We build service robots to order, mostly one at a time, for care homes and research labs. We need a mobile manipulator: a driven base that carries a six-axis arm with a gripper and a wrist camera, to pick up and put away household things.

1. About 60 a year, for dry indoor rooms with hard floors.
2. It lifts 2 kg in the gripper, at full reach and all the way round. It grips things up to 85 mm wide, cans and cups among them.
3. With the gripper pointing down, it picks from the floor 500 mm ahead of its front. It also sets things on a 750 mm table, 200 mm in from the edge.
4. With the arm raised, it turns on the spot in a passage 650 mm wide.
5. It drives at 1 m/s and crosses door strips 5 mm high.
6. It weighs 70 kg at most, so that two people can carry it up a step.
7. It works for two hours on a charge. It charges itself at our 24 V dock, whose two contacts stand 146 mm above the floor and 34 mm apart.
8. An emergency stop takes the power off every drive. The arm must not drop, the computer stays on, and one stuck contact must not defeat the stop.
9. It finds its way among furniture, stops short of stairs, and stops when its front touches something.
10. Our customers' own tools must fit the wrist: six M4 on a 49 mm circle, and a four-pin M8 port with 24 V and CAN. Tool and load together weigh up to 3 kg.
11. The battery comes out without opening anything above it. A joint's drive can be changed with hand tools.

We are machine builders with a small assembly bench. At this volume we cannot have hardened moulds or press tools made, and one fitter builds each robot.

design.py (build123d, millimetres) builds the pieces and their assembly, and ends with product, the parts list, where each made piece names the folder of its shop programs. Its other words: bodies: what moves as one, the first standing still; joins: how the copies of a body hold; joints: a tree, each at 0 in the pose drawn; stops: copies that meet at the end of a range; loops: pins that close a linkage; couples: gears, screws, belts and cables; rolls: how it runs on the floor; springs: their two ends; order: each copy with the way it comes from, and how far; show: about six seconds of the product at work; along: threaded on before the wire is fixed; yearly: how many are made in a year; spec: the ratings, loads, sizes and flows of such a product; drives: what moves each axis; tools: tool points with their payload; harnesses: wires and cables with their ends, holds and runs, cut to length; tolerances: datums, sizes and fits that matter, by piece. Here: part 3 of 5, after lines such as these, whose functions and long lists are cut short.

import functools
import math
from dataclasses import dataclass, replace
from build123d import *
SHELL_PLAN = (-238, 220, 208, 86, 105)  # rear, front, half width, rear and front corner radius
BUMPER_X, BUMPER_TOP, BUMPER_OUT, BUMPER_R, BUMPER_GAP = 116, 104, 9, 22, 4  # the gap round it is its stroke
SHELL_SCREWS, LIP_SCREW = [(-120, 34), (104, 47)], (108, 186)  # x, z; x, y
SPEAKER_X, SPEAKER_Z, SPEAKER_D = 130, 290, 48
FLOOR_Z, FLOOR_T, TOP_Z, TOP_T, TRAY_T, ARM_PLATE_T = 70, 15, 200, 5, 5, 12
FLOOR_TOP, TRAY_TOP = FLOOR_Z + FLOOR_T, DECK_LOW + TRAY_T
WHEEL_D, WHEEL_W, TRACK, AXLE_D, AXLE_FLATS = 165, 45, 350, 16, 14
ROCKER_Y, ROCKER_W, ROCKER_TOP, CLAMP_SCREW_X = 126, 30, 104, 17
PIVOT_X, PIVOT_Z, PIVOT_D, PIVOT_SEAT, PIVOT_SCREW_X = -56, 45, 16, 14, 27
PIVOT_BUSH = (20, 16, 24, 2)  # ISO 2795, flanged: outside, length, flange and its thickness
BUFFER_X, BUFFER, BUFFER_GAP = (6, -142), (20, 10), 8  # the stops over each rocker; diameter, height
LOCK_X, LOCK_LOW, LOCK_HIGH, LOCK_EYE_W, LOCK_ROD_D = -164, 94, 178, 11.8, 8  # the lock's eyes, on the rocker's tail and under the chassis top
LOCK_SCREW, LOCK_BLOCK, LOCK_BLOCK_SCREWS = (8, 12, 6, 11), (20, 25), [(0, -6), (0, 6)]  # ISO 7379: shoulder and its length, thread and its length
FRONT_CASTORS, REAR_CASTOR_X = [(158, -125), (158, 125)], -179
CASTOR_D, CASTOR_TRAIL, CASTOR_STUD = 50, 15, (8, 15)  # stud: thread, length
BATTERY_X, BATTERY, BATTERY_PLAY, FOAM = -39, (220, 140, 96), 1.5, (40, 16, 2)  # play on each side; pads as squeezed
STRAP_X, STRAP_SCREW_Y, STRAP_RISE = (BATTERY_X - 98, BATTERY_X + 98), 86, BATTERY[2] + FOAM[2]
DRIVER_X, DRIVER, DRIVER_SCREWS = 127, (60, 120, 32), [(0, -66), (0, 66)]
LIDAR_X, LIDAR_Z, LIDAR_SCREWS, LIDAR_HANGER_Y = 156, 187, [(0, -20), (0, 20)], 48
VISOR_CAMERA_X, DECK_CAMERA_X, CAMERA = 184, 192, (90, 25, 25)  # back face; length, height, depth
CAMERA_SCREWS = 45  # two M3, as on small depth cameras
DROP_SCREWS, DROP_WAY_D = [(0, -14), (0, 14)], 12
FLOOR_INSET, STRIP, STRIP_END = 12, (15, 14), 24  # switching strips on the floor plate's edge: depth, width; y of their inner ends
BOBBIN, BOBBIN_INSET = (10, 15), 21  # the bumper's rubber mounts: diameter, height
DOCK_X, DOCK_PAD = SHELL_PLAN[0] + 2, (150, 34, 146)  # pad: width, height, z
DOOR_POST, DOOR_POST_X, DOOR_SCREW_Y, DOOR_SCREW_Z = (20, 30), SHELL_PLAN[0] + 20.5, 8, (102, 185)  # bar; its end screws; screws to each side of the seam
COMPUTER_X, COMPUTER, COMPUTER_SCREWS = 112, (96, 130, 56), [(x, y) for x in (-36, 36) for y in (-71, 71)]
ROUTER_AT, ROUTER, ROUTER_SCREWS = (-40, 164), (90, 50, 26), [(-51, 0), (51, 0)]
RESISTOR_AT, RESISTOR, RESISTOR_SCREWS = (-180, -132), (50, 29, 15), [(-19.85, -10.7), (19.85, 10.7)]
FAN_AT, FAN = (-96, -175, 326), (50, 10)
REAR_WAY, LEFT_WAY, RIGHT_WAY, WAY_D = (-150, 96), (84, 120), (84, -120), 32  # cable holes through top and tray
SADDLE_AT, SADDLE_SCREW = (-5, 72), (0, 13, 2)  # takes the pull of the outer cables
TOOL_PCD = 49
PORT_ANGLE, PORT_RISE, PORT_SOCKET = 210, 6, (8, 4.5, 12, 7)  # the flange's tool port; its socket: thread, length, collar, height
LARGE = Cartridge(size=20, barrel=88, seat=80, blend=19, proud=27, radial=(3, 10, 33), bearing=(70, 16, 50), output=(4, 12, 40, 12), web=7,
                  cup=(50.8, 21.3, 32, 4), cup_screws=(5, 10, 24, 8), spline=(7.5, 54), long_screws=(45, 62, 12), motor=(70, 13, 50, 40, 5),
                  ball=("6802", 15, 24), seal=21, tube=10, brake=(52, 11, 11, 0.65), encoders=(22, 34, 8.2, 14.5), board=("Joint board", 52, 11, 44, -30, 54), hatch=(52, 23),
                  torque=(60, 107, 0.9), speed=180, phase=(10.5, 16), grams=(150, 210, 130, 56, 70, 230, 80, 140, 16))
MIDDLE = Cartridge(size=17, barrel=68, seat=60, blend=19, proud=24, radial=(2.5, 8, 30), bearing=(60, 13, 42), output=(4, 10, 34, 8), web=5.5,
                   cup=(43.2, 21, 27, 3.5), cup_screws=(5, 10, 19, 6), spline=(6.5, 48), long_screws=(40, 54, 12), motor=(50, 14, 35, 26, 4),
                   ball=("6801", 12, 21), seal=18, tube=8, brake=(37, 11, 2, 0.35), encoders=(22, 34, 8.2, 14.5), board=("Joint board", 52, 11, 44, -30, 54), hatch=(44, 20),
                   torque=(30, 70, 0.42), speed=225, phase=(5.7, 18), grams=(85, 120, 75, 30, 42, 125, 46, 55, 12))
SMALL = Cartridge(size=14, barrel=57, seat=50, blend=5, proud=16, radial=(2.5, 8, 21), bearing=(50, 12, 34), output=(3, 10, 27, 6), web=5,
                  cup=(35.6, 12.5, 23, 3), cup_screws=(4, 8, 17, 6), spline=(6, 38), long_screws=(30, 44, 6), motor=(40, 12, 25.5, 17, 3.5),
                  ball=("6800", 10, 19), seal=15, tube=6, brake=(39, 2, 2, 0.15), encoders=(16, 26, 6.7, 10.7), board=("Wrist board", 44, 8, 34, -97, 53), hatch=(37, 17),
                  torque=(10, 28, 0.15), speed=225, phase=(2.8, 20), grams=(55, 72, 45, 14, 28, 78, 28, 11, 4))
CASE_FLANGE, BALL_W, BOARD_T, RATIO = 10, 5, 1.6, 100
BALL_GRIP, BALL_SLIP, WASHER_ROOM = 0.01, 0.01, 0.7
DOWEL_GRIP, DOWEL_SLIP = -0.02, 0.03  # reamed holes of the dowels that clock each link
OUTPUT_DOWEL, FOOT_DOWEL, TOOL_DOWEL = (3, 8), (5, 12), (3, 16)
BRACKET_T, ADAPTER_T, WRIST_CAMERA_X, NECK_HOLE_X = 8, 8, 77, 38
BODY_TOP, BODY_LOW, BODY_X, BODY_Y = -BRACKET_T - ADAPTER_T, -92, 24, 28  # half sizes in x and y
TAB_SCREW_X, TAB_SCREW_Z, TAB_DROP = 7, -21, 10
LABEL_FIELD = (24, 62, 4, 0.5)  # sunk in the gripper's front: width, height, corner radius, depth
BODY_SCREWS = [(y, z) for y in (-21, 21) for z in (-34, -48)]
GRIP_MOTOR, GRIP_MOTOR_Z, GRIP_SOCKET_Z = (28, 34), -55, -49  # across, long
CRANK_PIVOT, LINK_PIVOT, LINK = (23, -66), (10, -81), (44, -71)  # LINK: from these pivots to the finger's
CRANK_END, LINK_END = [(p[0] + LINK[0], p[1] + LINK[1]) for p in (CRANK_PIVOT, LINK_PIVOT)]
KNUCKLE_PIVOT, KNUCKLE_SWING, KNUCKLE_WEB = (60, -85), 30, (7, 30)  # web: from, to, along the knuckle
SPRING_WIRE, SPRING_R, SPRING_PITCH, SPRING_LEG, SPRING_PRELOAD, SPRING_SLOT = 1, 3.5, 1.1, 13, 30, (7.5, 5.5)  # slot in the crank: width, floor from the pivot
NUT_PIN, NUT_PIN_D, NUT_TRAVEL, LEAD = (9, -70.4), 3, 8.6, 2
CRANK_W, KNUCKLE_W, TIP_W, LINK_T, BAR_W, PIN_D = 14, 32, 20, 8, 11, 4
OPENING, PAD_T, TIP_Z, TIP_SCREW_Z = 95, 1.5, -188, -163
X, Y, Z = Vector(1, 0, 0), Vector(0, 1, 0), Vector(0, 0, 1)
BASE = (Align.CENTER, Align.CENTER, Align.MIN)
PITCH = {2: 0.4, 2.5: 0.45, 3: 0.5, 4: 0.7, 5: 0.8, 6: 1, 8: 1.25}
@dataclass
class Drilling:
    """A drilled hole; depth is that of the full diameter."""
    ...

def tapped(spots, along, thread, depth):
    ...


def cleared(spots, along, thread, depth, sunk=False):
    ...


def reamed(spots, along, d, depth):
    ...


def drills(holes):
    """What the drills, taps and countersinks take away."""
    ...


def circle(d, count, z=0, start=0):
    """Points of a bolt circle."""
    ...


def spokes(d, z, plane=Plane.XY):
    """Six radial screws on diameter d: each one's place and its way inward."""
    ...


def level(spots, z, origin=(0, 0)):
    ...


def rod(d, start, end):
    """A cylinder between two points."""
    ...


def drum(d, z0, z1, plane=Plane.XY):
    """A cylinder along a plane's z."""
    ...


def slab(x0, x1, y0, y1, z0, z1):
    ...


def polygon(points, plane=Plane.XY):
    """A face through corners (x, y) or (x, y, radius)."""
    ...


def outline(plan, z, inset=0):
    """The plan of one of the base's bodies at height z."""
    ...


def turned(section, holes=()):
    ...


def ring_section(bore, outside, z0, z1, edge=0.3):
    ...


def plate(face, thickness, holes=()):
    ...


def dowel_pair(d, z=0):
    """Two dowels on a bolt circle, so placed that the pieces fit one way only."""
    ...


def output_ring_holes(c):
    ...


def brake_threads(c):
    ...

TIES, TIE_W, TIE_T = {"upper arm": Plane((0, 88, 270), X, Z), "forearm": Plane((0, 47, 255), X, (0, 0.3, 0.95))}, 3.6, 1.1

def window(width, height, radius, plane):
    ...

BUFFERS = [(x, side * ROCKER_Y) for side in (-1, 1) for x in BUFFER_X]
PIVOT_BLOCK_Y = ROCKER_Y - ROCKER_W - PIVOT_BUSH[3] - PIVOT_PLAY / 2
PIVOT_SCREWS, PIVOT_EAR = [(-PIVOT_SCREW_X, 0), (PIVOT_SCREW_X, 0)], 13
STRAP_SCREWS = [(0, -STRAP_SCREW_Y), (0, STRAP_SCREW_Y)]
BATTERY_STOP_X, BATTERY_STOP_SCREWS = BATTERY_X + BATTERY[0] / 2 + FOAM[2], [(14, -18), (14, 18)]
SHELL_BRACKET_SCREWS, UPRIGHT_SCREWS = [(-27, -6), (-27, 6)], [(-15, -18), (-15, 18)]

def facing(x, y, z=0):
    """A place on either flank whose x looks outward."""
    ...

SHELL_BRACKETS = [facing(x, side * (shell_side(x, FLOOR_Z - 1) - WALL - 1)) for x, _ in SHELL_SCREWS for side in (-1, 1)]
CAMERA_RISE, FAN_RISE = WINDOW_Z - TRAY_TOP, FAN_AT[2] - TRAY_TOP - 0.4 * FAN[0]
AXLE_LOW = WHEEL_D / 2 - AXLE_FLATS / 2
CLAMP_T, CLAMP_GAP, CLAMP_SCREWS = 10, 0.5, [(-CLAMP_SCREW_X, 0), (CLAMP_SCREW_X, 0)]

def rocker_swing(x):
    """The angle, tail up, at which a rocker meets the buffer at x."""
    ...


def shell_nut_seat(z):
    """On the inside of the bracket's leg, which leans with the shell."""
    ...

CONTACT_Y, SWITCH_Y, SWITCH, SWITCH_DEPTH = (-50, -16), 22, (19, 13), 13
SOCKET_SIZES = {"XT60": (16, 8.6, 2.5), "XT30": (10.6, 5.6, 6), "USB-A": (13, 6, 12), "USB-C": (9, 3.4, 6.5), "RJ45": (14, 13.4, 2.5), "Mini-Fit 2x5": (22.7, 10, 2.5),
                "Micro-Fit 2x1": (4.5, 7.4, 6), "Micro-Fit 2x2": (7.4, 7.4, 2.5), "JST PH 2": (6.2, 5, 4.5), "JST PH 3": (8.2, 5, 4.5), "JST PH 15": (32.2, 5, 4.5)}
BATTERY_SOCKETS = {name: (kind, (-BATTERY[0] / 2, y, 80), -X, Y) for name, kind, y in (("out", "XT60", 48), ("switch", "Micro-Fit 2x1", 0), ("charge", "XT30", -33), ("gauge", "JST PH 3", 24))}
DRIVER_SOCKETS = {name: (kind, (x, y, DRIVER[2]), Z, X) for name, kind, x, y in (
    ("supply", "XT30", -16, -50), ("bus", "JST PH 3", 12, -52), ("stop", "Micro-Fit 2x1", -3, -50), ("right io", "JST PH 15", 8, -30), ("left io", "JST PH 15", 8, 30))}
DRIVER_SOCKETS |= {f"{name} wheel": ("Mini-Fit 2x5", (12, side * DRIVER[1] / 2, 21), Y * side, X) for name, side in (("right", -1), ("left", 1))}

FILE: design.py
COMPUTER_SOCKETS = {name: (kind, (x, side * COMPUTER[1] / 2, z), Y * side, X) for name, kind, side, x, z in (
    ("supply", "Micro-Fit 2x2", -1, -26, 20), ("bus", "JST PH 3", -1, -6, 20), ("speaker", "JST PH 2", -1, 10, 36), ("deck camera", "USB-A", -1, 30, 36),
    ("network", "RJ45", 1, -34, 19), ("lidar", "USB-A", 1, 30, 36), ("visor camera", "USB-A", 1, 10, 36), ("wrist camera", "USB-A", 1, -10, 36), ("serial", "JST PH 3", -1, -26, 38))}
ROUTER_SOCKETS = {"computer": ("RJ45", (ROUTER[0] / 2, 12, 15), X, Y), "arm": ("RJ45", (-20, -ROUTER[1] / 2, 13), -Y, X), "supply": ("Micro-Fit 2x1", (-ROUTER[0] / 2, -14, 15), -X, Y)}
LIDAR_SOCKETS = {"data": ("USB-C", (-28, 14, 6), -X, Y)}
DROP_SOCKETS = {"data": ("JST PH 3", (8, 0, 7), X, Y)}
LOCK_SOCKETS = {"coil": ("JST PH 2", (0, 25, -16), Z, X)}
STRIP_SOCKETS = {"data": ("JST PH 2", (SHELL_PLAN[1] - FLOOR_INSET + 5, STRIP_END, 0), -Y, Z)}
LIGHT_SOCKETS = {"supply": ("JST PH 2", (-22, 0, -5), -X, Z)}
CAMERA_SOCKETS = {"data": ("USB-C", (9, -CAMERA[0] / 2, 0), -Y, X)}


def socket_pockets(sockets):
    pockets = []
    for kind, at, out, row in sockets.values():
        w, h, depth = SOCKET_SIZES[kind]
        pockets.append(slab(-w / 2, w / 2, -h / 2, h / 2, -depth, 1).moved(Plane(at, row, out).location))
    return pockets


def cased(size, screws, sockets, fins=0):
    """A boxed unit on screw lugs 2 thick."""
    with BuildPart() as unit:
        extrude(window(*size[:2], 4, Plane.XY), size[2])
        for x, y in screws:
            add(slab(x - 7, x + 7, y - 7, y + 7, 0, 2))
        if fins:
            with Locations((0, 0, size[2])), GridLocations(0, size[1] / (fins + 1), 1, fins):
                Box(size[0], size[1] / (fins + 1) - 3, 20, mode=Mode.SUBTRACT)
        add(drills(cleared(level(screws, 0), Z, 4, 2)) + socket_pockets(sockets), mode=Mode.SUBTRACT)
    return unit.part


def make_wheel_driver():
    return cased(DRIVER, DRIVER_SCREWS, DRIVER_SOCKETS)


def make_computer():
    return cased(COMPUTER, COMPUTER_SCREWS, COMPUTER_SOCKETS, fins=12)


def make_router():
    return cased(ROUTER, ROUTER_SCREWS, ROUTER_SOCKETS)


def make_braking_resistor():
    length, width, height = RESISTOR
    with BuildPart() as resistor:
        Box(length, width, 2, align=BASE)
        Box(length, height, height, align=BASE)
        with Locations((0, 0, height)), GridLocations(0, 3, 1, 4):  # between the ribs
            Box(length, 1.5, 3, mode=Mode.SUBTRACT)
        add(drills(cleared(level(RESISTOR_SCREWS, 0), Z, 3, 2)), mode=Mode.SUBTRACT)
    return resistor.part


def make_drop_sensor():
    """Looks along z, through two lenses."""
    with BuildPart() as sensor:
        add(cased((16, 18, 14), DROP_SCREWS, DROP_SOCKETS))
        with Locations((0, -4, 14), (0, 4, 14)):
            Hole(2.5, 1)
    return sensor.part


def make_battery():
    with BuildPart() as battery:
        Box(*BATTERY, align=BASE)
        fillet(battery.edges(), 4)
        with BuildSketch(Plane((-BATTERY[0] / 2, 0, 22))):  # handle
            RectangleRounded(64, 104, 14)
            RectangleRounded(50, 90, 7, mode=Mode.SUBTRACT)
        extrude(amount=14)
        add(socket_pockets(BATTERY_SOCKETS), mode=Mode.SUBTRACT)
    return battery.part


def lidar_holes():
    return tapped(level(LIDAR_SCREWS, 0), Z, 3, 6)


def make_lidar():
    with BuildPart() as lidar:
        extrude(window(56, 56, 6, Plane.XY), 12)
        add(turned([(0, 12), (24, 12), (24, 24), (22, 24), (21, 41, 2), (0, 41)]))
        add(drills(lidar_holes()) + socket_pockets(LIDAR_SOCKETS), mode=Mode.SUBTRACT)
    return lidar.part


def camera_holes():
    return tapped([(0, y * CAMERA_SCREWS / 2, 0) for y in (-1, 1)], X, 3, 5)


def make_depth_camera():
    """Looks along x from its back face."""
    with BuildPart() as camera:
        extrude(window(*CAMERA[:2], 9, Plane.YZ), CAMERA[2])
        fillet(camera.edges().group_by(Axis.X)[-1], 2)
        add([rod(d, (CAMERA[2] - 1, y, 0), (CAMERA[2], y, 0)) for y, d in ((-32, 8), (-17, 10), (11, 7), (33, 10))], mode=Mode.SUBTRACT)
        add(drills(camera_holes()) + socket_pockets(CAMERA_SOCKETS), mode=Mode.SUBTRACT)
    return camera.part


AXLE_END = ROCKER_Y - ROCKER_W / 2 - TRACK / 2


def make_hub_stator():
    """Axle, brake and stator; z runs outward from the wheel's middle."""
    r, collar = AXLE_D / 2, AXLE_END + ROCKER_W
    with BuildPart() as stator:
        add(turned([(0, AXLE_END - 12), (r, AXLE_END - 12, 0.5), (r, collar), (10, collar), (10, collar + 1.5), (40, collar + 1.5, 2), (40, -21), (10, -21), (10, -13), (56, -13), (56, 13), (10, 13), (10, 18), (0, 18)]))
        add([slab(-10, 10, side * AXLE_FLATS / 2, side * 10, AXLE_END - 0.3, collar) for side in (-1, 1)], mode=Mode.SUBTRACT)
    return stator.part


def make_hub_wheel():
    half, r = WHEEL_W / 2, WHEEL_D / 2
    section = [(10.05, 2 - half), (62, 2 - half), (64, -half), (r, -half, 9), (r, half, 9), (64, half), (62, half - 2), (0, half - 2), (0, 18.2),
               (10.05, 18.2), (10.05, 13.2), (56.6, 13.2), (56.6, -13.2), (10.05, -13.2)]
    with BuildPart() as wheel:
        revolve(polygon(section, Plane.XZ), Axis.Z)
    return wheel.part


def make_pivot_bush():
    """0.04 tight in the rocker; z runs outward from under its flange."""
    outside, length, flange, t = PIVOT_BUSH
    return turned([(PIVOT_D / 2, t - length, 0.3), (outside / 2 + 0.02, t - length, 0.5), (outside / 2 + 0.02, 0), (flange / 2, 0), (flange / 2, t), (PIVOT_D / 2, t, 0.5)])


def lock_eye():
    return turned(ring_section(LOCK_SCREW[0] + 0.04, 16, -LOCK_EYE_W / 2, LOCK_EYE_W / 2)).rotate(Axis.X, 90)


def make_lock_body():
    """Hangs from its eye. Two springs in the barrel wrap the rod; the solenoid beside it unwinds them."""
    with BuildPart() as body:
        add([lock_eye(), drum(10, -12, -5), turned([(0, -58), (11, -58, 1), (11, -12, 1), (0, -12)])])
        extrude(window(24, 30, 3, Plane((0, 21, -54))), 38)
        add([drum(LOCK_ROD_D + 0.06, -58, -13), *socket_pockets(LOCK_SOCKETS)], mode=Mode.SUBTRACT)
    return body.part


def make_lock_rod():
    with BuildPart() as bar:
        add([lock_eye(), drum(LOCK_ROD_D, 5, 61)])
    return bar.part


def make_shoulder_screw():
    """Its shoulder stands on z = 0."""
    d, length, stud, stud_length = LOCK_SCREW
    with BuildPart() as screw:
        add(turned([(0, -stud_length), (stud / 2, -stud_length, 0.6), (stud / 2, 0), (d / 2, 0), (d / 2, length), (6.5, length), (6.5, length + 5.5, 0.5), (0, length + 5.5)]))
        with BuildSketch(Plane.XY.offset(length + 5.5)):
            RegularPolygon(2, 6, major_radius=False)
        extrude(amount=-3.3, mode=Mode.SUBTRACT)
    return screw.part


BUFFER_STUD, BOBBIN_THREAD = 10, 6


def make_buffer():
    return turned([(0, -BUFFER[1]), (BUFFER[0] / 2, -BUFFER[1]), (BUFFER[0] / 2, 0), (3, 0), (3, BUFFER_STUD, 0.6), (0, BUFFER_STUD)])


def make_rubber_mount():
    r, low = BOBBIN[0] / 2, -BOBBIN[1]
    return turned([(0, low + BOBBIN_THREAD), (2, low + BOBBIN_THREAD), (2, low), (r, low), (r, 0), (2, 0), (2, BOBBIN_THREAD, 0.4), (0, BOBBIN_THREAD)])


def make_castor_stem():
    with BuildPart() as stem:
        with BuildSketch():
            RegularPolygon(9.5, 6, major_radius=False)
        extrude(amount=-5)
        add([drum(30, -9, -5), drum(CASTOR_STUD[0], -31, CASTOR_STUD[1])])
    return stem.part


def make_castor_hood():
    axle = Plane((-CASTOR_TRAIL, 0, CASTOR_D / 2 - FLOOR_Z), X, Y)
    with BuildPart() as hood:
        add(drum(CASTOR_D + 6, -23.5, 23.5, axle))
        split(bisect_by=Plane(axle.origin, z_dir=(0.5, 0, 1)))
        add([drum(18, -34, -9.2), drum(30, -7.5, 7.5, axle)])
        add([drum(CASTOR_D + 2, 7.5, 24, axle), drum(CASTOR_D + 2, -24, -7.5, axle), drum(6.2, -9, 9, axle), drum(8.2, -31.2, 0)], mode=Mode.SUBTRACT)
    return hood.part


def make_castor_wheels():
    side = [(3, 7.7), (CASTOR_D / 2, 7.7, 2), (CASTOR_D / 2, 24, 2), (0, 24)]
    return turned([(p[0], -p[1], *p[2:]) for p in reversed(side)] + side)


def make_stop_button():
    """Mushroom head, collar and threaded body; the panel's face is z = 0."""
    with BuildPart() as button:
        revolve(polygon([(0, -28), (7.5, -28), (7.5, -10), (8, -10), (8, 0), (10, 0), (10, 5, 1), (6.5, 5), (6.5, 13), (15, 13, 1.5), (15, 27, 6), (0, 27)], Plane.XZ), Axis.Z)
        with BuildSketch(Plane.XY.offset(27)):  # arrows that show the way to release it
            for start in (0, 120, 240):
                SlotArc(CenterArc((0, 0), 7, start, 75), 1.4)
        extrude(amount=-0.7, mode=Mode.SUBTRACT)
    return button.part


def make_stop_nut():
    with BuildPart() as nut:
        add(turned(ring_section(16, 22, -4, 0, 0)))
        with PolarLocations(11, 12):
            Cylinder(1, 10, mode=Mode.SUBTRACT)
    return nut.part


def make_main_switch():
    """The panel's face is z = 0; two barbs catch behind it."""
    w, h = SWITCH[0] / 2, SWITCH[1] / 2
    with BuildPart() as switch:
        add([slab(-w, w, -h, h, -SWITCH_DEPTH, 0), slab(-w - 2, w + 2, -h - 2, h + 2, 0, 2)])
        extrude(polygon([(3 - w, 2), (w - 3, 2), (w - 3, 4.8), (0, 2.8)], Plane.XZ), h - 2, both=True)
        extrude(polygon([(-w - 0.6, -2.05), (w + 0.6, -2.05), (w, -8), (-w, -8)], Plane.XZ), 4, both=True)
        add([slab(side * (w - 2.5), side * (w - 1), -h, h, -10, -0.01) for side in (-1, 1)], mode=Mode.SUBTRACT)
    return switch.part


def make_speaker():
    """Its flange lies on the cover's inside at z = 0."""
    r = SPEAKER_D / 2 - 0.5
    return turned([(0, -20), (13, -20), (13, -12), (r - 2, -2), (r + 3, -2), (r + 3, 0), (r, 0), (r, 4, 0.8), (r - 3, 4), (r - 4, 1), (8, -4), (5, -2), (0, -1.5)])


def fan_holes():
    return tapped([(0, y * 0.4 * FAN[0], -0.4 * FAN[0]) for y in (-1, 1)], X, 3, 6)


def make_fan():
    with BuildPart() as fan:
        extrude(window(FAN[0], FAN[0], 4, Plane.YZ), FAN[1])
        add([drum(FAN[0] - 3, 0, FAN[1], Plane.YZ)] + drills(fan_holes()), mode=Mode.SUBTRACT)
        add([drum(22, 0, FAN[1], Plane.YZ)] + [slab(1, FAN[1] - 1, -0.5, 0.5, 10, FAN[0] / 2 - 1).rotate(Axis.X, 360 * k / 7) for k in range(7)])
    return fan.part


def make_status_light():
    with BuildPart() as light:
        extrude(window(44, 7, 0.5, Plane.XY), -10)
        add(socket_pockets(LIGHT_SOCKETS), mode=Mode.SUBTRACT)
    return light.part


def make_bumper_strip():
    """As it lies on the floor plate's edge, round the corner."""
    with BuildPart() as strip:
        with BuildSketch():
            add(outline(SHELL_PLAN, 0, FLOOR_INSET - STRIP[0]))
            add(outline(SHELL_PLAN, 0, FLOOR_INSET), mode=Mode.SUBTRACT)
            with Locations((BUMPER_X + 4, STRIP_END)):
                Rectangle(200, 200, align=Align.MIN, mode=Mode.INTERSECT)
        extrude(amount=STRIP[1] / 2, both=True)
        add(socket_pockets(STRIP_SOCKETS), mode=Mode.SUBTRACT)
    return strip.part


MOUNT_H = 4.5


def make_tie_mount():
    """The cable lies along x, and its tie passes under the bridge."""
    with BuildPart() as mount:
        extrude(window(19, 19, 2, Plane.XY), 1.5)
        Box(10, 4, MOUNT_H, align=BASE)
        add(slab(-2.5, 2.5, -3, 3, 1.5, MOUNT_H - 1.2), mode=Mode.SUBTRACT)
    return mount.part


def make_tie_saddle():
    """A tie mount with a lug for one screw."""
    with BuildPart() as saddle:
        add(make_tie_mount())
        extrude(window(11, 12, 3, Plane((0, SADDLE_SCREW[1], 0))), SADDLE_SCREW[2])
        add(drills(cleared([SADDLE_SCREW], -Z, 4, 3)), mode=Mode.SUBTRACT)
    return saddle.part


def make_cable_sleeve():
    """Lines a cable hole from the chassis top through the tray."""
    r, top = WAY_D / 2, TRAY_TOP - TOP_Z
    return turned([(r - 2, -1, 0.6), (r - 0.2, -1, 0.6), (r - 0.2, top), (r + 3, top), (r + 3, top + 2, 0.6), (r - 2, top + 2, 1)])


# ================================================================ camera bracket and gripper
def across(x, spots):
    return [Vector(x, y, z) for y, z in spots]


def both_sides(spots):
    return [(side * y, z) for y, z in spots for side in (-1, 1)]


def pin_holes(spots, half, tight=False, d=PIN_D):
    """Reamed through along x: 0.02 tight on the dowel, or 0.05 loose."""
    return [Drilling(p, -X, d + (-0.02 if tight else 0.05), 2 * half + 1, reamed=True) for p in across(half, spots)]


def camera_bracket_drawing():
    side = [(0, 15), (WRIST_CAMERA_X - 12, 15, 6), (WRIST_CAMERA_X - 12, 40, 5), (WRIST_CAMERA_X + 10, 40, 5)]
    with BuildSketch(Plane.XY.offset(-BRACKET_T)) as shape:
        Circle(SMALL.barrel / 2 + 0.5)
        add(polygon([(p[0], -p[1], *p[2:]) for p in side] + side[::-1]))
        fillet(shape.vertices().filter_by(lambda v: 20 < v.X < 28), 8)
    holes = cleared([*circle(TOOL_PCD, 6), (NECK_HOLE_X, 0, 0)], -Z, 4, BRACKET_T + 1) + cleared([(WRIST_CAMERA_X, y * CAMERA_SCREWS / 2, 0) for y in (-1, 1)], -Z, 3, BRACKET_T + 1)
    return shape.sketch.face(), BRACKET_T, holes + reamed(dowel_pair(TOOL_PCD), -Z, TOOL_DOWEL[0] + DOWEL_SLIP, BRACKET_T + 1)


def make_camera_bracket():
    return plate(*camera_bracket_drawing())


def tab_screw_spots(side, y, xs=(-1, 1)):
    return [Vector(x * TAB_SCREW_X, side * y, TAB_SCREW_Z) for x in xs]


ADAPTER_SEAT, TAB_T = BODY_TOP + 4, 4


def adapter_holes():
    holes = cleared(circle(TOOL_PCD, 6, BODY_TOP), Z, 4, ADAPTER_T + 1) + reamed(dowel_pair(TOOL_PCD, BODY_TOP), Z, TOOL_DOWEL[0] + DOWEL_GRIP, ADAPTER_T + 1)
    return holes + [h for side in (-1, 1) for h in cleared(tab_screw_spots(side, BODY_Y + TAB_T), -Y * side, 3, TAB_T + 0.5)]

def make_tool_adapter():
    with BuildPart() as adapter:
        with BuildSketch(Plane.XY.offset(BODY_TOP)) as shape:
            Circle(29.5)
            RectangleRounded(30, 2 * (BODY_Y + TAB_T), 2)
            fillet(shape.vertices().filter_by(lambda v: 24 < abs(v.Y) < 27), 3.5)
        extrude(amount=ADAPTER_T)
        extrude(window(30, 2 * (BODY_Y + TAB_T), 2, Plane.XY.offset(BODY_TOP)), -TAB_DROP)
        add(slab(-40, 40, -BODY_Y - 0.03, BODY_Y + 0.03, -60, BODY_TOP), mode=Mode.SUBTRACT)
        add([rod(7.5, p, p - Z * 5) for p in circle(TOOL_PCD, 6, ADAPTER_SEAT)] + drills(adapter_holes()), mode=Mode.SUBTRACT)
    return adapter.part


BODY_SEAT, BODY_CORNER, BODY_CHAMFER = BODY_X - 10, 3, 2.5
PIVOT_PINS, LINK_X = {CRANK_PIVOT: 32, LINK_PIVOT: 40}, CRANK_W / 2 + 0.3  # lengths; inner face of each link


def body_half_holes(rear):
    holes = [Drilling(p, X, PIN_D + 0.04, length / 2 + 0.2, reamed=True) for pivot, length in PIVOT_PINS.items() for p in across(0, both_sides([pivot]))]
    holes += [h for side in (-1, 1) for h in tapped(tab_screw_spots(side, BODY_Y, [1]), -Y * side, 3, 7)]
    if rear:
        return holes + cleared(across(0, BODY_SCREWS), X, 3, BODY_X) + [Drilling(Vector(0, 0, GRIP_SOCKET_Z), X, 8.5, BODY_X + 0.5)]
    return holes + tapped(across(0, BODY_SCREWS), X, 3, 8)


def body_half(rear):
    """Half of the gripper's body, from its split face at x = 0."""
    half = GRIP_MOTOR[0] / 2 + 0.05
    pockets = [(2 * half, GRIP_MOTOR_Z - 0.02, GRIP_MOTOR_Z + GRIP_MOTOR[1] + 0.02, half), (25.1, -88, -45, 10.05), (70, -110, -74.5, LINK_X + LINK_T + 0.3), (70, -110, -55.8, CRANK_W / 2 + 0.1)]
    with BuildPart() as body:
        extrude(window(2 * BODY_Y, BODY_TOP - BODY_LOW, BODY_CORNER, Plane((0, 0, (BODY_TOP + BODY_LOW) / 2), Y, X)), BODY_X)
        chamfer(body.edges().group_by(Axis.X)[-1], BODY_CHAMFER)
        for width, low, top, depth in pockets:  # motor, nut, links and cranks
            extrude(window(width, top - low, 3.2, Plane((0, 0, (top + low) / 2), Y, X)), depth, mode=Mode.SUBTRACT)
        if not rear:
            extrude(window(*LABEL_FIELD[:3], Plane((BODY_X, 0, (BODY_TOP + BODY_LOW) / 2), Y, X)), -LABEL_FIELD[3], mode=Mode.SUBTRACT)
        add(drills(body_half_holes(rear)) + [rod(6, p, p + X * 12) for p in across(BODY_SEAT, BODY_SCREWS) if rear], mode=Mode.SUBTRACT)
    return body.part


def make_gripper_front():
    return body_half(False)


def make_gripper_back():
    return body_half(True)


def bar(points, width, inside=3.2):
    """A bar with round ends through points (y, z)."""
    with BuildSketch(Plane.YZ) as shape:
        for a, b in zip(points, points[1:]):
            SlotCenterPoint((Vector(a) + Vector(b)) / 2, b, width)
        for a, b, c in zip(points, points[1:], points[2:]):
            crook = Vector(b) + ((Vector(a) - Vector(b)).normalized() + (Vector(c) - Vector(b)).normalized()).normalized() * width / 2
            fillet(shape.vertices().sort_by_distance(crook)[0], inside)
    return shape.sketch


def between(a, b):
    """The frame of a lever whose y runs from pivot a to pivot b (y, z); and their distance."""
    way = Vector(0, *b) - Vector(0, *a)
    return Plane((0, *a), X, X.cross(way)), way.length


(CRANK_FRAME, CRANK_LENGTH), (KNUCKLE_FRAME, KNUCKLE_LENGTH) = between(CRANK_PIVOT, KNUCKLE_PIVOT), between(KNUCKLE_PIVOT, CRANK_END)
KNUCKLE_BEND = CRANK_FRAME.y_dir.get_angle(KNUCKLE_FRAME.y_dir)


def stop_face(swing, reach):
    """A point (y, z) of the crank that the knuckle's web meets at this swing."""
    p = Vector(CRANK_LENGTH, 0) + Vector(KNUCKLE_WEB[0], reach).rotate(Axis.Z, swing - KNUCKLE_BEND)
    return p.X, p.Y


def make_crank():
    """A fork for the nut's pin at one end; at the other a heel and a toe, between which the knuckle swings."""
    pin = Vector(*tuple(CRANK_FRAME.to_local_coords(Vector(0, *NUT_PIN)))[1:])
    way, half, toe = pin.normalized(), BAR_W / 2, stop_face(KNUCKLE_SWING, 5)
    head = [(CRANK_LENGTH / 2, -half), (*stop_face(0, -6), 1), stop_face(0, 0), stop_face(KNUCKLE_SWING, 0), toe, (toe[0], half, 3.5), (CRANK_LENGTH / 2, half)]
    with BuildPart() as crank:
        extrude(bar([tuple(pin - way * 2.4)[:2], (0, 0), (CRANK_LENGTH, 0)], BAR_W), CRANK_W / 2, both=True)
        extrude(polygon(head, Plane.YZ), CRANK_W / 2, both=True)
        extrude(bar([tuple(pin + way * 6)[:2], tuple(pin - way * 1.2)[:2]], NUT_PIN_D + 0.1), CRANK_W, both=True, mode=Mode.SUBTRACT)
        add([slab(-SPRING_SLOT[0] / 2, SPRING_SLOT[0] / 2, CRANK_LENGTH - SPRING_SLOT[1], 60, -15, 15)] + drills(crank_holes()), mode=Mode.SUBTRACT)
    return crank.part


def spring_seat(side, y, along):
    """The hole for one of the spring's legs."""
    return [Drilling(Vector(side * SPRING_HEIGHT / 2, y, -SPRING_R), along, SPRING_WIRE + 0.2, 9)]


def crank_holes():
    return pin_holes([(0, 0), (CRANK_LENGTH, 0)], CRANK_W / 2) + spring_seat(-1, CRANK_LENGTH - SPRING_SLOT[1], -Y)


def knuckle_holes():
    return pin_holes([(0, 0), (KNUCKLE_LENGTH, 0)], KNUCKLE_W / 2, tight=True) + spring_seat(1, KNUCKLE_WEB[0], Y)


def make_knuckle():
    """A web with a bowed back, and a fork at each end."""
    half, r = CRANK_W / 2 + 0.1, 6
    with BuildPart() as knuckle:
        with BuildSketch(Plane.YZ):
            with BuildLine():
                ThreePointArc((0, -r), (-r, 0), (0, r))
                Spline((0, r), (KNUCKLE_LENGTH / 2, r + 3), (KNUCKLE_LENGTH, r), tangents=[(1, 0), (1, 0)])
                ThreePointArc((KNUCKLE_LENGTH, r), (KNUCKLE_LENGTH + r, 0), (KNUCKLE_LENGTH, -r))
                Line((KNUCKLE_LENGTH, -r), (0, -r))
            make_face()
        extrude(amount=KNUCKLE_W / 2, both=True)
        add([slab(-half, half, *ends, -15, 15) for ends in ((-15, KNUCKLE_WEB[0]), (KNUCKLE_WEB[1], 70))] + drills(knuckle_holes()), mode=Mode.SUBTRACT)
    return knuckle.part


SPRING_TURNS = 5 - KNUCKLE_BEND / 360
SPRING_HEIGHT = SPRING_TURNS * SPRING_PITCH


def make_knuckle_spring():
    way = X.rotate(Axis.Z, -KNUCKLE_BEND)
    first, last = Vector(0, -SPRING_R, -SPRING_HEIGHT / 2), way.cross(Z) * SPRING_R + Z * SPRING_HEIGHT / 2
    with BuildPart() as spring:
        with BuildSketch(Plane.XZ):
            with Locations((SPRING_R, 0)):
                Rectangle(SPRING_WIRE + 0.1, SPRING_HEIGHT + SPRING_PITCH)
        revolve(axis=Axis.Z)
        add([rod(SPRING_WIRE, first, first - X * SPRING_LEG), rod(SPRING_WIRE, last, last + way * SPRING_LEG)])
    return spring.part


LINK_LENGTH = math.hypot(*LINK)


def finger_link_drawing():
    with BuildSketch() as shape:
        SlotCenterPoint((LINK_LENGTH / 2, 0), (0, 0), BAR_W)
    return shape.face(), LINK_T, [Drilling(Vector(x, 0, 0), Z, PIN_D - 0.02, LINK_T + 1, reamed=True) for x in (0, LINK_LENGTH)]


def make_finger_link():
    return plate(*finger_link_drawing())


TIP_Y = OPENING / 2 + PAD_T  # inner face of fingertip and finger
TIP_LAP, TIP_SCREWS = TIP_Y + 5, (-5, 5)


def finger_holes():
    return pin_holes([CRANK_END, LINK_END], CRANK_W / 2) + tapped([(x, TIP_LAP, TIP_SCREW_Z) for x in TIP_SCREWS], -Y, 2.5, 6)


def make_finger():
    with BuildPart() as finger:
        with BuildSketch(Plane.YZ) as shape:
            SlotCenterPoint((Vector(CRANK_END) + Vector(LINK_END)) / 2, LINK_END, 9.5)
            add(polygon([(TIP_Y, LINK_END[1]), (TIP_Y, TIP_SCREW_Z - 4), (TIP_LAP, TIP_SCREW_Z - 4), (TIP_LAP, LINK_END[1])]))
            fillet(shape.vertices().filter_by(lambda v: v.X < TIP_LAP + 0.1 and -162 < v.Y < LINK_END[1] - 1), 3.2)
        extrude(amount=CRANK_W / 2, both=True)
        add(slab(-TIP_W / 2, TIP_W / 2, TIP_Y, TIP_LAP, TIP_SCREW_Z - 4, TIP_SCREW_Z + 3.3))
        add(drills(finger_holes()), mode=Mode.SUBTRACT)
    return finger.part


def fingertip_holes():
    return cleared([(x, TIP_LAP + 3, TIP_SCREW_Z) for x in TIP_SCREWS], -Y, 2.5, 3.5)


def make_fingertip():
    step = TIP_SCREW_Z - 4.1
    side = [(TIP_LAP, TIP_SCREW_Z + 3.3), (TIP_LAP, step), (TIP_Y, step), (TIP_Y, TIP_Z), (TIP_LAP + 3, TIP_Z), (TIP_LAP + 3, TIP_SCREW_Z + 3.3)]
    with BuildPart() as tip:
        extrude(polygon(side, Plane.YZ), TIP_W / 2, both=True)
        fillet(tip.edges().filter_by(Axis.Y).group_by(Axis.Z)[0], 3)
        add(drills(fingertip_holes()), mode=Mode.SUBTRACT)
    return tip.part


def finger_pad_drawing():
    return window(TIP_W, TIP_W, 3, Plane.XY), PAD_T, []


def make_finger_pad():
    return plate(*finger_pad_drawing())


def make_gripper_motor():
    """Geared brushless motor with its own driver and an M8 socket."""
    side, length = GRIP_MOTOR
    with BuildPart() as motor:
        extrude(window(side, length, 3.5, Plane((0, 0, GRIP_MOTOR_Z + length / 2), Y, X)), side / 2, both=True)
        add(rod(8, (0, 0, GRIP_SOCKET_Z), (-BODY_X - 9, 0, GRIP_SOCKET_Z)))
        add([drum(5.1, GRIP_MOTOR_Z, GRIP_MOTOR_Z + 13), drum(16.4, GRIP_MOTOR_Z + 12.9, GRIP_MOTOR_Z + 28.1)], mode=Mode.SUBTRACT)
    return motor.part


def make_gripper_spindle():
    z = GRIP_MOTOR_Z
    return turned([(0, z - 22), (2.5, z - 22, 0.5), (2.5, z + 13), (8, z + 13), (8, z + 28), (0, z + 28)])


def make_gripper_nut():
    z = NUT_PIN[1]
    with BuildPart() as nut:
        add(slab(-10, 10, -12.5, 12.5, z - 4.5, z + 4.5))
        fillet(nut.edges().filter_by(Axis.X), 3.5)
        add([slab(-CRANK_W / 2 - 0.2, CRANK_W / 2 + 0.2, side * 4.4, side * 14, z - 5, z + 5) for side in (-1, 1)], mode=Mode.SUBTRACT)
        add([drum(5.1, z - 5, z + 5)] + drills(pin_holes(both_sides([NUT_PIN]), 10, tight=True, d=NUT_PIN_D)), mode=Mode.SUBTRACT)
    return nut.part


PLUG_X, PLUG_DROP = -BODY_X - 21, 30
COUPLING = Plane(Location((-80, -35, 17), (-18, 12, 0)))  # the middle of the inline coupling; z toward the arm


def make_gripper_plug():
    """Angled M8 plug."""
    with BuildPart() as plug:
        add(turned([(4, 0), (5.2, 0, 0.5), (5.2, 10), (4.5, 10), (4.5, 12), (5.5, 12), (5.5, 27, 1.5), (0, 27), (0, 7.2), (4, 7.2)]).moved(Plane((-BODY_X - 2, 0, GRIP_SOCKET_Z), Z, -X).location))
        add(turned([(0, -PLUG_DROP), (3.4, -PLUG_DROP), (5, -12), (5, 0), (0, 0)]).moved(Location((PLUG_X, 0, GRIP_SOCKET_Z))))
    return plug.part


# ================================================================ parts list
PIECES, PLACES, BODIES, JOINS, JOINTS, COUPLES, DRIVES, LOOPS = {}, {}, {"base": []}, [], [], [], [], []
WHITE, BLACK, ALUMINIUM, STEEL = "white paint", "black paint", "aluminium 6061-T6", "mild steel S235"


def made(material, finish, *names):
    for name in names:
        PIECES[name] = {"folder": name.lower().replace(" ", "_"), "material": material, "finish": finish}


def bought(name, sold_as, material, finish, grams, holes=()):
    PIECES[name] = {"bought": sold_as, "material": material, "finish": finish, "grams": grams}
    if holes:
        PIECES[name]["threads"] = [thread(False, h.thread, h.at, h.at + h.along * h.thread_depth) for h in holes]


def thread(male, d, start, end, pitch=None):
    return {"male": male, "d": d, "pitch": pitch or PITCH[d], "from": xyz(start), "to": xyz(end)}


def xyz(v):
    return [round(a, 4) for a in v]


def point(at, p):
    return (at * Location(p)).position


def heading(at, v):
    return point(at, v) - at.position


made("ABS", "white plastic", "Right shell", "Left shell", "Visor sill", "Bumper", "Front cover", "Rear cover", "Cover tongue")
made("PA12", BLACK, "Visor", "Camera bezel", "Cable sleeve", "Waist cap", "Shoulder cap", "Elbow cap", "Forearm cap", "Wrist cap")
made("PA12", WHITE, "Dock panel", "Stop pocket", "Shoulder hatch", "Elbow hatch", "Wrist hatch")
made("PA12", "white plastic", "Slot grommet", "Bumper bracket")
made("resin", "#35e6f5 plastic", "Right light lens", "Left light lens")
made(STEEL, BLACK, "Floor plate", "Chassis top", "Deck tray")
made(STEEL, "zinc steel", "Axle clamp", "Shell bracket", "Battery strap", "Battery stop", "Lidar hanger", "Camera stand", "Fan stand")
made("free-cutting steel 11SMnPb30", "blackened steel", "Frame post", "Gap post", "Deck post")
made("steel C45", "ground steel", "Pivot pin")
made("brass C360", "nickel", "Charging contact")
made(ALUMINIUM, "aluminium", "Arm plate", "Rocker", "Pivot block", "Lock block", "Buffer post", "Door post", "Cover block", "Waist hub", "Forearm hub", "Tool adapter", "Crank", "Finger", "Fingertip")
made(ALUMINIUM, "black anodised", "Gripper front", "Gripper back", "Knuckle", "Finger link")
made(ALUMINIUM, WHITE, "Foot", "Tool flange", "Camera bracket")
made("aluminium A356", WHITE, "Shoulder housing", "Elbow housing", "Wrist housing", "Upper arm", "Forearm")
made("silicone", "black rubber", "Elbow band", "Forearm band", "Wrist band", "Lead liner")
made("rubber NBR", "black rubber", "Finger pad")
made("FR4", "green", "Joint board", "Wrist board", "Controller board", "Power board")

for c in (LARGE, MIDDLE, SMALL):
    made("aluminium 7075-T6", "aluminium", f"Gear case {c.size}", f"Motor case {c.size}", f"Rear flange {c.size}")
    made("steel C45", "steel", f"Rotor shaft {c.size}")
    made("stainless steel 304", "steel", f"Wire tube {c.size}")
    made("PA12", "white plastic", f"Cable bush {c.size}")
    made("acetal (POM)", "white plastic", f"Tube guard {c.size}")
    bearing = f"sealed crossed roller bearing {c.bearing[0]} x {c.bearing[1]}, bolted, for gear size {c.size}"
    reducer = f"strain wave reducer, hollow high-torque cup set {c.size}, {RATIO} to 1, for {c.torque[0]} N m average and {c.torque[1]} peak"
    motor = f"frameless torque motor {c.motor[0]} x {c.motor[1]}, bore {c.motor[3]}, {c.torque[2]} N m, 24 V"
    kind = "catch brake with solenoid, star wheel slipping on its hub at" if c is SMALL else "brake, disc floating on its hub,"
    brake = f"spring-applied {kind} {c.brake[3]} N m, 24 V, bore {c.ball[1] - 1}, diameter {c.brake[0]}"
    bought(f"Output race {c.size}", bearing, "bearing steel", "ground steel", c.grams[0])
    bought(f"Output ring {c.size}", bearing, "bearing steel", "ground steel", c.grams[1], output_ring_holes(c))
    bought(f"Circular spline {c.size}", reducer, "cast iron", "grey steel", c.grams[2])
    bought(f"Flexspline {c.size}", reducer, "alloy steel", "bright steel", c.grams[3])
    bought(f"Wave generator {c.size}", reducer, "bearing steel", "bright steel", c.grams[4])
    bought(f"Stator {c.size}", motor, "laminated silicon steel", "copper", c.grams[5])
    bought(f"Rotor {c.size}", motor, "steel ring with neodymium magnets", "nickel", c.grams[6])
    bought(f"Shaft seal {c.size}", f"shaft seal {c.ball[1]} x {c.seal} x 3", "rubber NBR", "black rubber", 1)
    bought(f"Motor encoder {c.size}", f"reflective optical code disc {c.encoders[1]}, absolute, on an aluminium hub, bore {c.ball[1] - 1}", "aluminium", "chrome", 4 if c is SMALL else 8)
    bought(f"Output encoder {c.size}", f"magnetic encoder ring {c.encoders[0]}, bore {c.tube}, magnetised across its diameter", "neodymium", "nickel", 3 if c is SMALL else 5.5)
    PIECES[f"Ball bearing inner {c.size}"], PIECES[f"Ball bearing outer {c.size}"] = ({"bought": f"BEARING {c.ball[0]}"} for _ in range(2))
    bought(f"Brake {c.size}", brake, STEEL, "zinc steel", c.grams[7], brake_threads(c))
    bought(f"Brake disc {c.size}", brake, "steel", "dark grey", c.grams[8])
    bought(f"Wave washer {c.size}", f"wave spring washer for a {c.ball[2]} mm bearing seat, 1.5 free, 25 N at {WASHER_ROOM}", "spring steel", "blackened steel", 0.1)
    PIECES[f"Wave washer {c.size}"]["flexible"] = True

made("stainless spring steel 301", "bright steel", "Knuckle spring")

HUB_MOTOR, CASTOR = "hub servo motor 6.5 inch, 24 V 150 W, 6 N m, with encoder, rubber tyre and a spring-applied brake of 6 N m", "robot castor with two 50 mm wheels, ball swivel, M8 stud, 40 kg"
GRIP_DRIVE = "lead screw actuator: brushless gear motor 24 V 20 W with driver and brake, Tr5 x 2 screw and nut, 500 N"
bought("Hub stator", HUB_MOTOR, "steel", "steel", 1900)
bought("Hub wheel", HUB_MOTOR, "aluminium", "black rubber", 1700)
bought("Castor stem", CASTOR, "zinc steel", "zinc steel", 48)
PIECES["Castor stem"]["threads"] = [thread(True, CASTOR_STUD[0], (0, 0, 0), (0, 0, CASTOR_STUD[1]))]
bought("Castor hood", CASTOR, "PA6", "black plastic", 28)
bought("Castor wheels", CASTOR, "PA6", "black plastic", 35)
bought("Pivot bush", "flanged sintered bronze bush 16 x 20 x 16, oiled", "sintered bronze", "bronze", 14)
ROD_LOCK = "wrap-spring rod lock with two eyes, rod 8, stroke 22, holds 1000 N both ways, released by its solenoid, 24 V 6 W"
bought("Lock body", ROD_LOCK, "steel", "zinc steel", 210)
bought("Lock rod", ROD_LOCK, "steel", "ground steel", 35)
bought("Shoulder screw", "shoulder screw 8 x 12, M6, 12.9", "alloy steel", "blackened steel", 12)
PIECES["Shoulder screw"]["threads"] = [thread(True, LOCK_SCREW[2], (0, 0, 0), (0, 0, -LOCK_SCREW[3]))]
bought("Port socket", "M8 panel socket, 4 pins, with PTFE leads, for an M8 x 1 hole", "brass", "nickel", 5)
PIECES["Port socket"]["threads"] = [thread(True, PORT_SOCKET[0], (0, 0, 0), (0, 0, -PORT_SOCKET[1]), 1)]
bought("Buffer", "rubber buffer 20 x 10 with an M6 stud", "rubber NR", "black rubber", 9)
PIECES["Buffer"]["threads"] = [thread(True, 6, (0, 0, 0), (0, 0, BUFFER_STUD))]
bought("Rubber mount", "rubber bobbin mount 10 x 15, 45 Shore A, M4 stud and socket", "rubber NR", "black rubber", 4, tapped([(0, 0, -BOBBIN[1])], Z, 4, BOBBIN_THREAD))
PIECES["Rubber mount"]["threads"].append(thread(True, 4, (0, 0, 0), (0, 0, BOBBIN_THREAD)))
bought("Battery", "lithium iron phosphate battery pack 25.6 V 24 Ah with handle, 40 A fuse, protection board whose output a remote switch turns on, thermistor, a charge port that is dead off the dock, and a coulomb counter that reports charge, current and cell voltages by RS485", "ABS", "#2060b8 plastic", 5600)
bought("Wheel driver", "base controller with two hub servo drives, 24 V 2 x 10 A, supply held to 10 A, four brake outputs fed from an isolated stop input that also takes the torque off, inertial sensor, CAN and inputs", "aluminium", "dark grey paint", 420)
bought("Computer", "fanless vision and navigation computer 9 to 36 V 60 W", "aluminium", "dark grey paint", 1300)
bought("Router", "wireless router and network switch 12 V 4 W", "aluminium", "grey paint", 170)
bought("Braking resistor", "wirewound braking resistor in an aluminium case, 2.2 ohm, 50 W size, 500 J a pulse, with leads", "aluminium", "#c8a23c paint", 35)
bought("Lidar", "planar lidar 360 degrees, 12 m, 5 V USB", "PC", "black plastic", 110, lidar_holes())
bought("Depth camera", "stereo depth camera 90 x 25 x 25, 5 V USB-C", "aluminium", "#3c3f42 paint", 72, camera_holes())
bought("Drop sensor", "infrared drop sensor 5 V", "PC", "black plastic", 8)
bought("Status light", "self-adhesive LED strip, cyan, 5 V 0.5 W", "PC", "white plastic", 4)
bought("Bumper strip", "self-adhesive pressure-sensitive safety edge 14 x 15, 230 long", "rubber EPDM", "black rubber", 32)
bought("Tie mount", "self-adhesive cable tie mount 19 x 19", "PA6", "white plastic", 0.8)
bought("Tie saddle", "cable tie mount for an M4 screw", "PA6", "white plastic", 1)
bought("Battery pad", f"self-adhesive EPDM foam pad {FOAM[0]} x {FOAM[1]} x {FOAM[2] + 1}", "rubber EPDM", "black rubber", 0.5)  # drawn squeezed by a third
PIECES["Clinch nut"] = {"bought": "CLINCH M4"}
for name in ("Upper arm tie", "Forearm tie"):
    bought(name, f"double-loop cable tie {300 if 'Upper' in name else 250} x {TIE_W}", "PA6", "white plastic", 1.3)
bought("Speaker", "loudspeaker 47 mm, 4 ohm 3 W", "ABS", "black plastic", 40)
bought("Fan", "fan 50 x 10, 12 V 1.2 W", "PBT-GF30", "black plastic", 20, fan_holes())
bought("Main switch", "snap-in rocker switch 19 x 13, 6 A 24 V DC", "PA6", "black plastic", 5)
for name, finish, grams in (("Stop button", "#b3122a plastic", 22), ("Stop nut", "black plastic", 1)):
    bought(name, "short-body emergency stop switch for a 16 mm hole, 30 mm mushroom, latching, 2 NC, 5 A", "PA6", finish, grams)
PIECES["Stop button"]["threads"], PIECES["Stop nut"]["threads"] = [thread(True, 16, (0, 0, 0), (0, 0, -10), 1)], [thread(False, 16, (0, 0, 0), (0, 0, -4), 1)]
bought("Gripper motor", GRIP_DRIVE, "steel", "steel", 130)
bought("Gripper spindle", GRIP_DRIVE, "steel", "steel", 28)
bought("Gripper nut", GRIP_DRIVE, "bronze", "bronze", 20)
bought("Gripper plug", "angled M8 plug, 4 pins", "PA6", "black plastic", 9)
PIECES["Gripper motor"]["threads"], PIECES["Gripper plug"]["threads"] = ([thread(male, 8, (-BODY_X - 2, 0, GRIP_SOCKET_Z), (-BODY_X - 9, 0, GRIP_SOCKET_Z), 1)] for male in (True, False))


# ================================================================ places and order of assembly
def place(piece, at=Location(), body="base"):
    """One more copy of a piece; gives its name."""
    PLACES.setdefault(piece, []).append(at if isinstance(at, Location) else Location(at))
    name = f"{piece}-{len(PLACES[piece])}"
    BODIES.setdefault(body, []).append(name)
    return name


def put(copies, way=None, travel=60):
    step = {"put": [copies] if isinstance(copies, str) else list(copies)}
    return step if way is None else step | {"from": xyz(way), "travel": travel}


def group(name, steps, way, travel):
    return [{"group": name, "steps": steps}, put("@" + name, way, travel)]


def screws(kind, d, length, spots, way, at=Location(), body="base"):
    """The step that drives screws in from way, all with medium threadlocker; spots are under their heads, in the frame at."""
    name = f"{kind} screw M{d}x{length}"
    standard = {"Cap": "ISO4762", "Button": "ISO7380", "Sunk": "ISO10642"}[kind]
    PIECES[name] = {"bought": f"{standard} M{d}x{length}"}
    return put([place(name, at * Plane(p, z_dir=way).location, body) for p in spots], heading(at, way), length + 4)


def radial_screws(c, length, z, at, body):
    return [screws("Sunk", c.radial[0], length, [p], -way, at, body) for p, way in spokes(c.barrel - 0.5, z)]


def standoffs(d, length, stud, spots, at=Location(), body="base"):
    name = f"Standoff M{d}x{length}"
    bought(name, f"hexagon standoff M{d} x {length}, male and female", "brass", "brass", round(0.15 * length, 1))
    PIECES[name]["threads"] = [thread(True, d, (0, 0, 0), (0, 0, -stud)), thread(False, d, (0, 0, length), (0, 0, length - 5.5))]
    return put([place(name, at * Location(p), body) for p in spots], heading(at, Z), 30)


def dowels(size, spots, at, into, body):
    """The step that presses dowels into a copy, from -z of the frame at; spots are their middles."""
    name = "Pin {}x{}".format(*size)
    PIECES[name] = {"bought": "ISO2338 {}x{}".format(*size)}
    pressed = [place(name, at * Pos(p - Z * size[1] / 2), body) for p in spots]
    JOINS.extend([pin, into, "press"] for pin in pressed)
    return put(pressed, heading(at, -Z), 20)


def hinge(name, on, moves, at, axis, limits=None):
    JOINTS.append({"name": name, "type": "hinge", "on": on, "moves": moves, "at": xyz(at), "axis": xyz(axis)} | ({"range": limits} if limits else {}))


STOPS, SPRINGS, WHEELS, SIDES = [], [], [], {"right": -1, "left": 1}


def castor(k, x, y, body="base"):
    at = Location((x, y, FLOOR_Z))
    parts = [place("Castor stem", at, body), place("Castor hood", at, f"castor {k}"), place("Castor wheels", Location((x - CASTOR_TRAIL, y, CASTOR_D / 2), (90, 0, 0)), f"castor wheels {k}")]
    hinge(f"swivel {k}", body, f"castor {k}", at.position, Z)
    hinge(f"castor roll {k}", f"castor {k}", f"castor wheels {k}", (x - CASTOR_TRAIL, y, CASTOR_D / 2), Y)
    WHEELS.append([f"castor roll {k}", parts[2]])
    return put(parts, -Z)


def bogie(name, side):
    """Rocker, pivot, drive wheel and rear castor of one side; it goes in from below as a whole."""
    body, wheel, at, k = f"{name} rocker", f"{name} wheel", Location((0, side * ROCKER_Y, 0)), 1 + (side > 0)
    hub = Plane((0, side * TRACK / 2, WHEEL_D / 2), X, Y * side).location
    rocker, block = place("Rocker", at, body), place("Pivot block", (PIVOT_X, side * PIVOT_BLOCK_Y, PIVOT_Z))
    bushes = [place("Pivot bush", at * Plane((PIVOT_X, way * ROCKER_W / 2, PIVOT_Z), X, Y * way).location, body) for way in (-1, 1)]
    pin = place("Pivot pin", Plane((PIVOT_X, side * (PIVOT_BLOCK_Y + ROCKER_W / 2), PIVOT_Z), X, Y * side).location)
    motor, clamp = [place("Hub stator", hub, body), place("Hub wheel", hub, wheel)], place("Axle clamp", at * Pos(0, 0, AXLE_LOW - CLAMP_T), body)
    JOINS.extend([[bush, rocker, "press"] for bush in bushes] + [[pin, block, "press"], [clamp, motor[0], "clamp"]])
    hinge(body, "base", body, (PIVOT_X, side * ROCKER_Y, PIVOT_Z), Y, [rocker_swing(x) for x in BUFFER_X])
    JOINTS[-1]["holds_by"] = [f"Lock body-{k}", f"Lock rod-{k}"]
    STOPS.extend({"joint": body, "at": rocker_swing(x), "between": [rocker, f"Buffer-{BUFFERS.index((x, side * ROCKER_Y)) + 1}"]} for x in BUFFER_X)
    hinge(wheel, body, wheel, hub.position, Y)
    DRIVES.append({"joint": wheel, "by": motor, "rated": 6, "peak": 15, "speed": 830, "brake": True})
    WHEELS.append([wheel, motor[1]])
    unit = [put(rocker), put(bushes[0], -Y), put(bushes[1], Y), put(pin, Y * side, 80), put(block, -Y * side), put(motor, -Z, 100), put(clamp, -Z),
            screws("Cap", 6, 20, level(CLAMP_SCREWS, AXLE_LOW - CLAMP_T), -Z, at, body), castor(2 + k, REAR_CASTOR_X, side * ROCKER_Y, body)]
    return [*group(f"{name} bogie", unit, -Z, 120), screws("Cap", 8, 25, level(PIVOT_SCREWS, FLOOR_Z - PIVOT_EAR, (PIVOT_X, side * PIVOT_BLOCK_Y)), -Z)]


def rocker_lock(name, side):
    """The rod lock between a rocker's tail and the chassis top."""
    barrel, bar, flank = f"{name} lock", f"{name} lock rod", ROCKER_Y + ROCKER_W / 2
    high, low = (Location((LOCK_X, side * (flank + LOCK_SCREW[1] / 2), z), (0, 0, 90 - 90 * side)) for z in (LOCK_HIGH, LOCK_LOW))
    unit = [place("Lock body", high, barrel), place("Lock rod", low, bar)]
    pivots = [place("Shoulder screw", Plane((LOCK_X, side * flank, z), X, Y * side).location, body) for z, body in ((LOCK_HIGH, "base"), (LOCK_LOW, f"{name} rocker"))]
    hinge(barrel, "base", barrel, high.position, Y)
    JOINTS.append({"name": bar, "type": "slide", "on": barrel, "moves": bar, "at": xyz(low.position), "axis": xyz(Z)})
    LOOPS.append({"between": [bar, f"{name} rocker"], "at": xyz(low.position), "axis": xyz(Y)})
    return [put(unit, Y * side, 80), put(pivots, Y * side, 30)]


def lug_screws(spots, at):
    """Through lugs 2 thick, into the floor or the thinner tray."""
    return screws("Cap", 4, 8 if at.position.Z < TOP_Z else 6, level(spots, 2), Z, at)


def camera_on_stand(name, at):
    steps = [put(place("Camera stand", at)), put(place("Depth camera", at * Pos(0, 0, CAMERA_RISE)), X),
             screws("Cap", 3, 6, [(-2, y * CAMERA_SCREWS / 2, CAMERA_RISE) for y in (-1, 1)], -X, at)]
    return [*group(name, steps, Z, 100), lug_screws(UPRIGHT_SCREWS, at)]


def screwed_down(piece, at, spots):
    return [put(place(piece, at), Z, 140), lug_screws(spots, Location(at))]


def clinched(sheet, at):
    JOINS.append([place("Clinch nut", at), sheet, "press"])
    return put(JOINS[-1][0], heading(at, Z), 10)


SHELL_NUTS = [at * shell_nut_seat(SHELL_SCREWS[k // 2][1]).location for k, at in enumerate(SHELL_BRACKETS)]
SWITCH_AT = Plane((DOCK_X + 5, SWITCH_Y, DOCK_PAD[2]), Y, -X).location
# Tie mounts of each side: on the floor for the wheel's and the sensors' wires, and on the rear and the front strap.
TIE_MOUNTS = {side: [Pos(84, side * 108, FLOOR_TOP), facing(170, side * 56, FLOOR_TOP), Pos(-142, side * 181, FLOOR_TOP), *(Pos(x, side * 56, FLOOR_TOP + STRAP_RISE + 2) for x in STRAP_X)] for side in (-1, 1)}
LIGHTS = {side: Location((140, side * 178, TOP_Z), (0, 0, -side * 20)) for side in (-1, 1)}


def battery_bay():
    """Two straps and a stop, each with a foam pad; the pack slides in on the floor plate."""
    seats = [("Battery strap", Location((x, 0, FLOOR_TOP), (0, 0, 90)), Plane((x, 0, FLOOR_TOP + STRAP_RISE), Y, -Z)) for x in STRAP_X]
    seats.append(("Battery stop", Pos(BATTERY_STOP_X, 0, FLOOR_TOP), Plane((BATTERY_STOP_X, 0, DOOR_SCREW_Z[0]), Y, -X)))
    steps = []
    for k, (piece, at, face) in enumerate(seats, 1):
        sheet, pad = place(piece, at), place("Battery pad", face.location)
        JOINS.append([pad, sheet, "glue"])
        steps += group(f"battery bay {k}", [put(sheet), put(pad, face.z_dir, 15)], Z, 140)
    return steps + [screws("Cap", 4, 8, [p for x in STRAP_X for p in level(STRAP_SCREWS, FLOOR_TOP + 2, (x, 0))] + level(BATTERY_STOP_SCREWS, FLOOR_TOP + 2, (BATTERY_STOP_X, 0)), Z)]
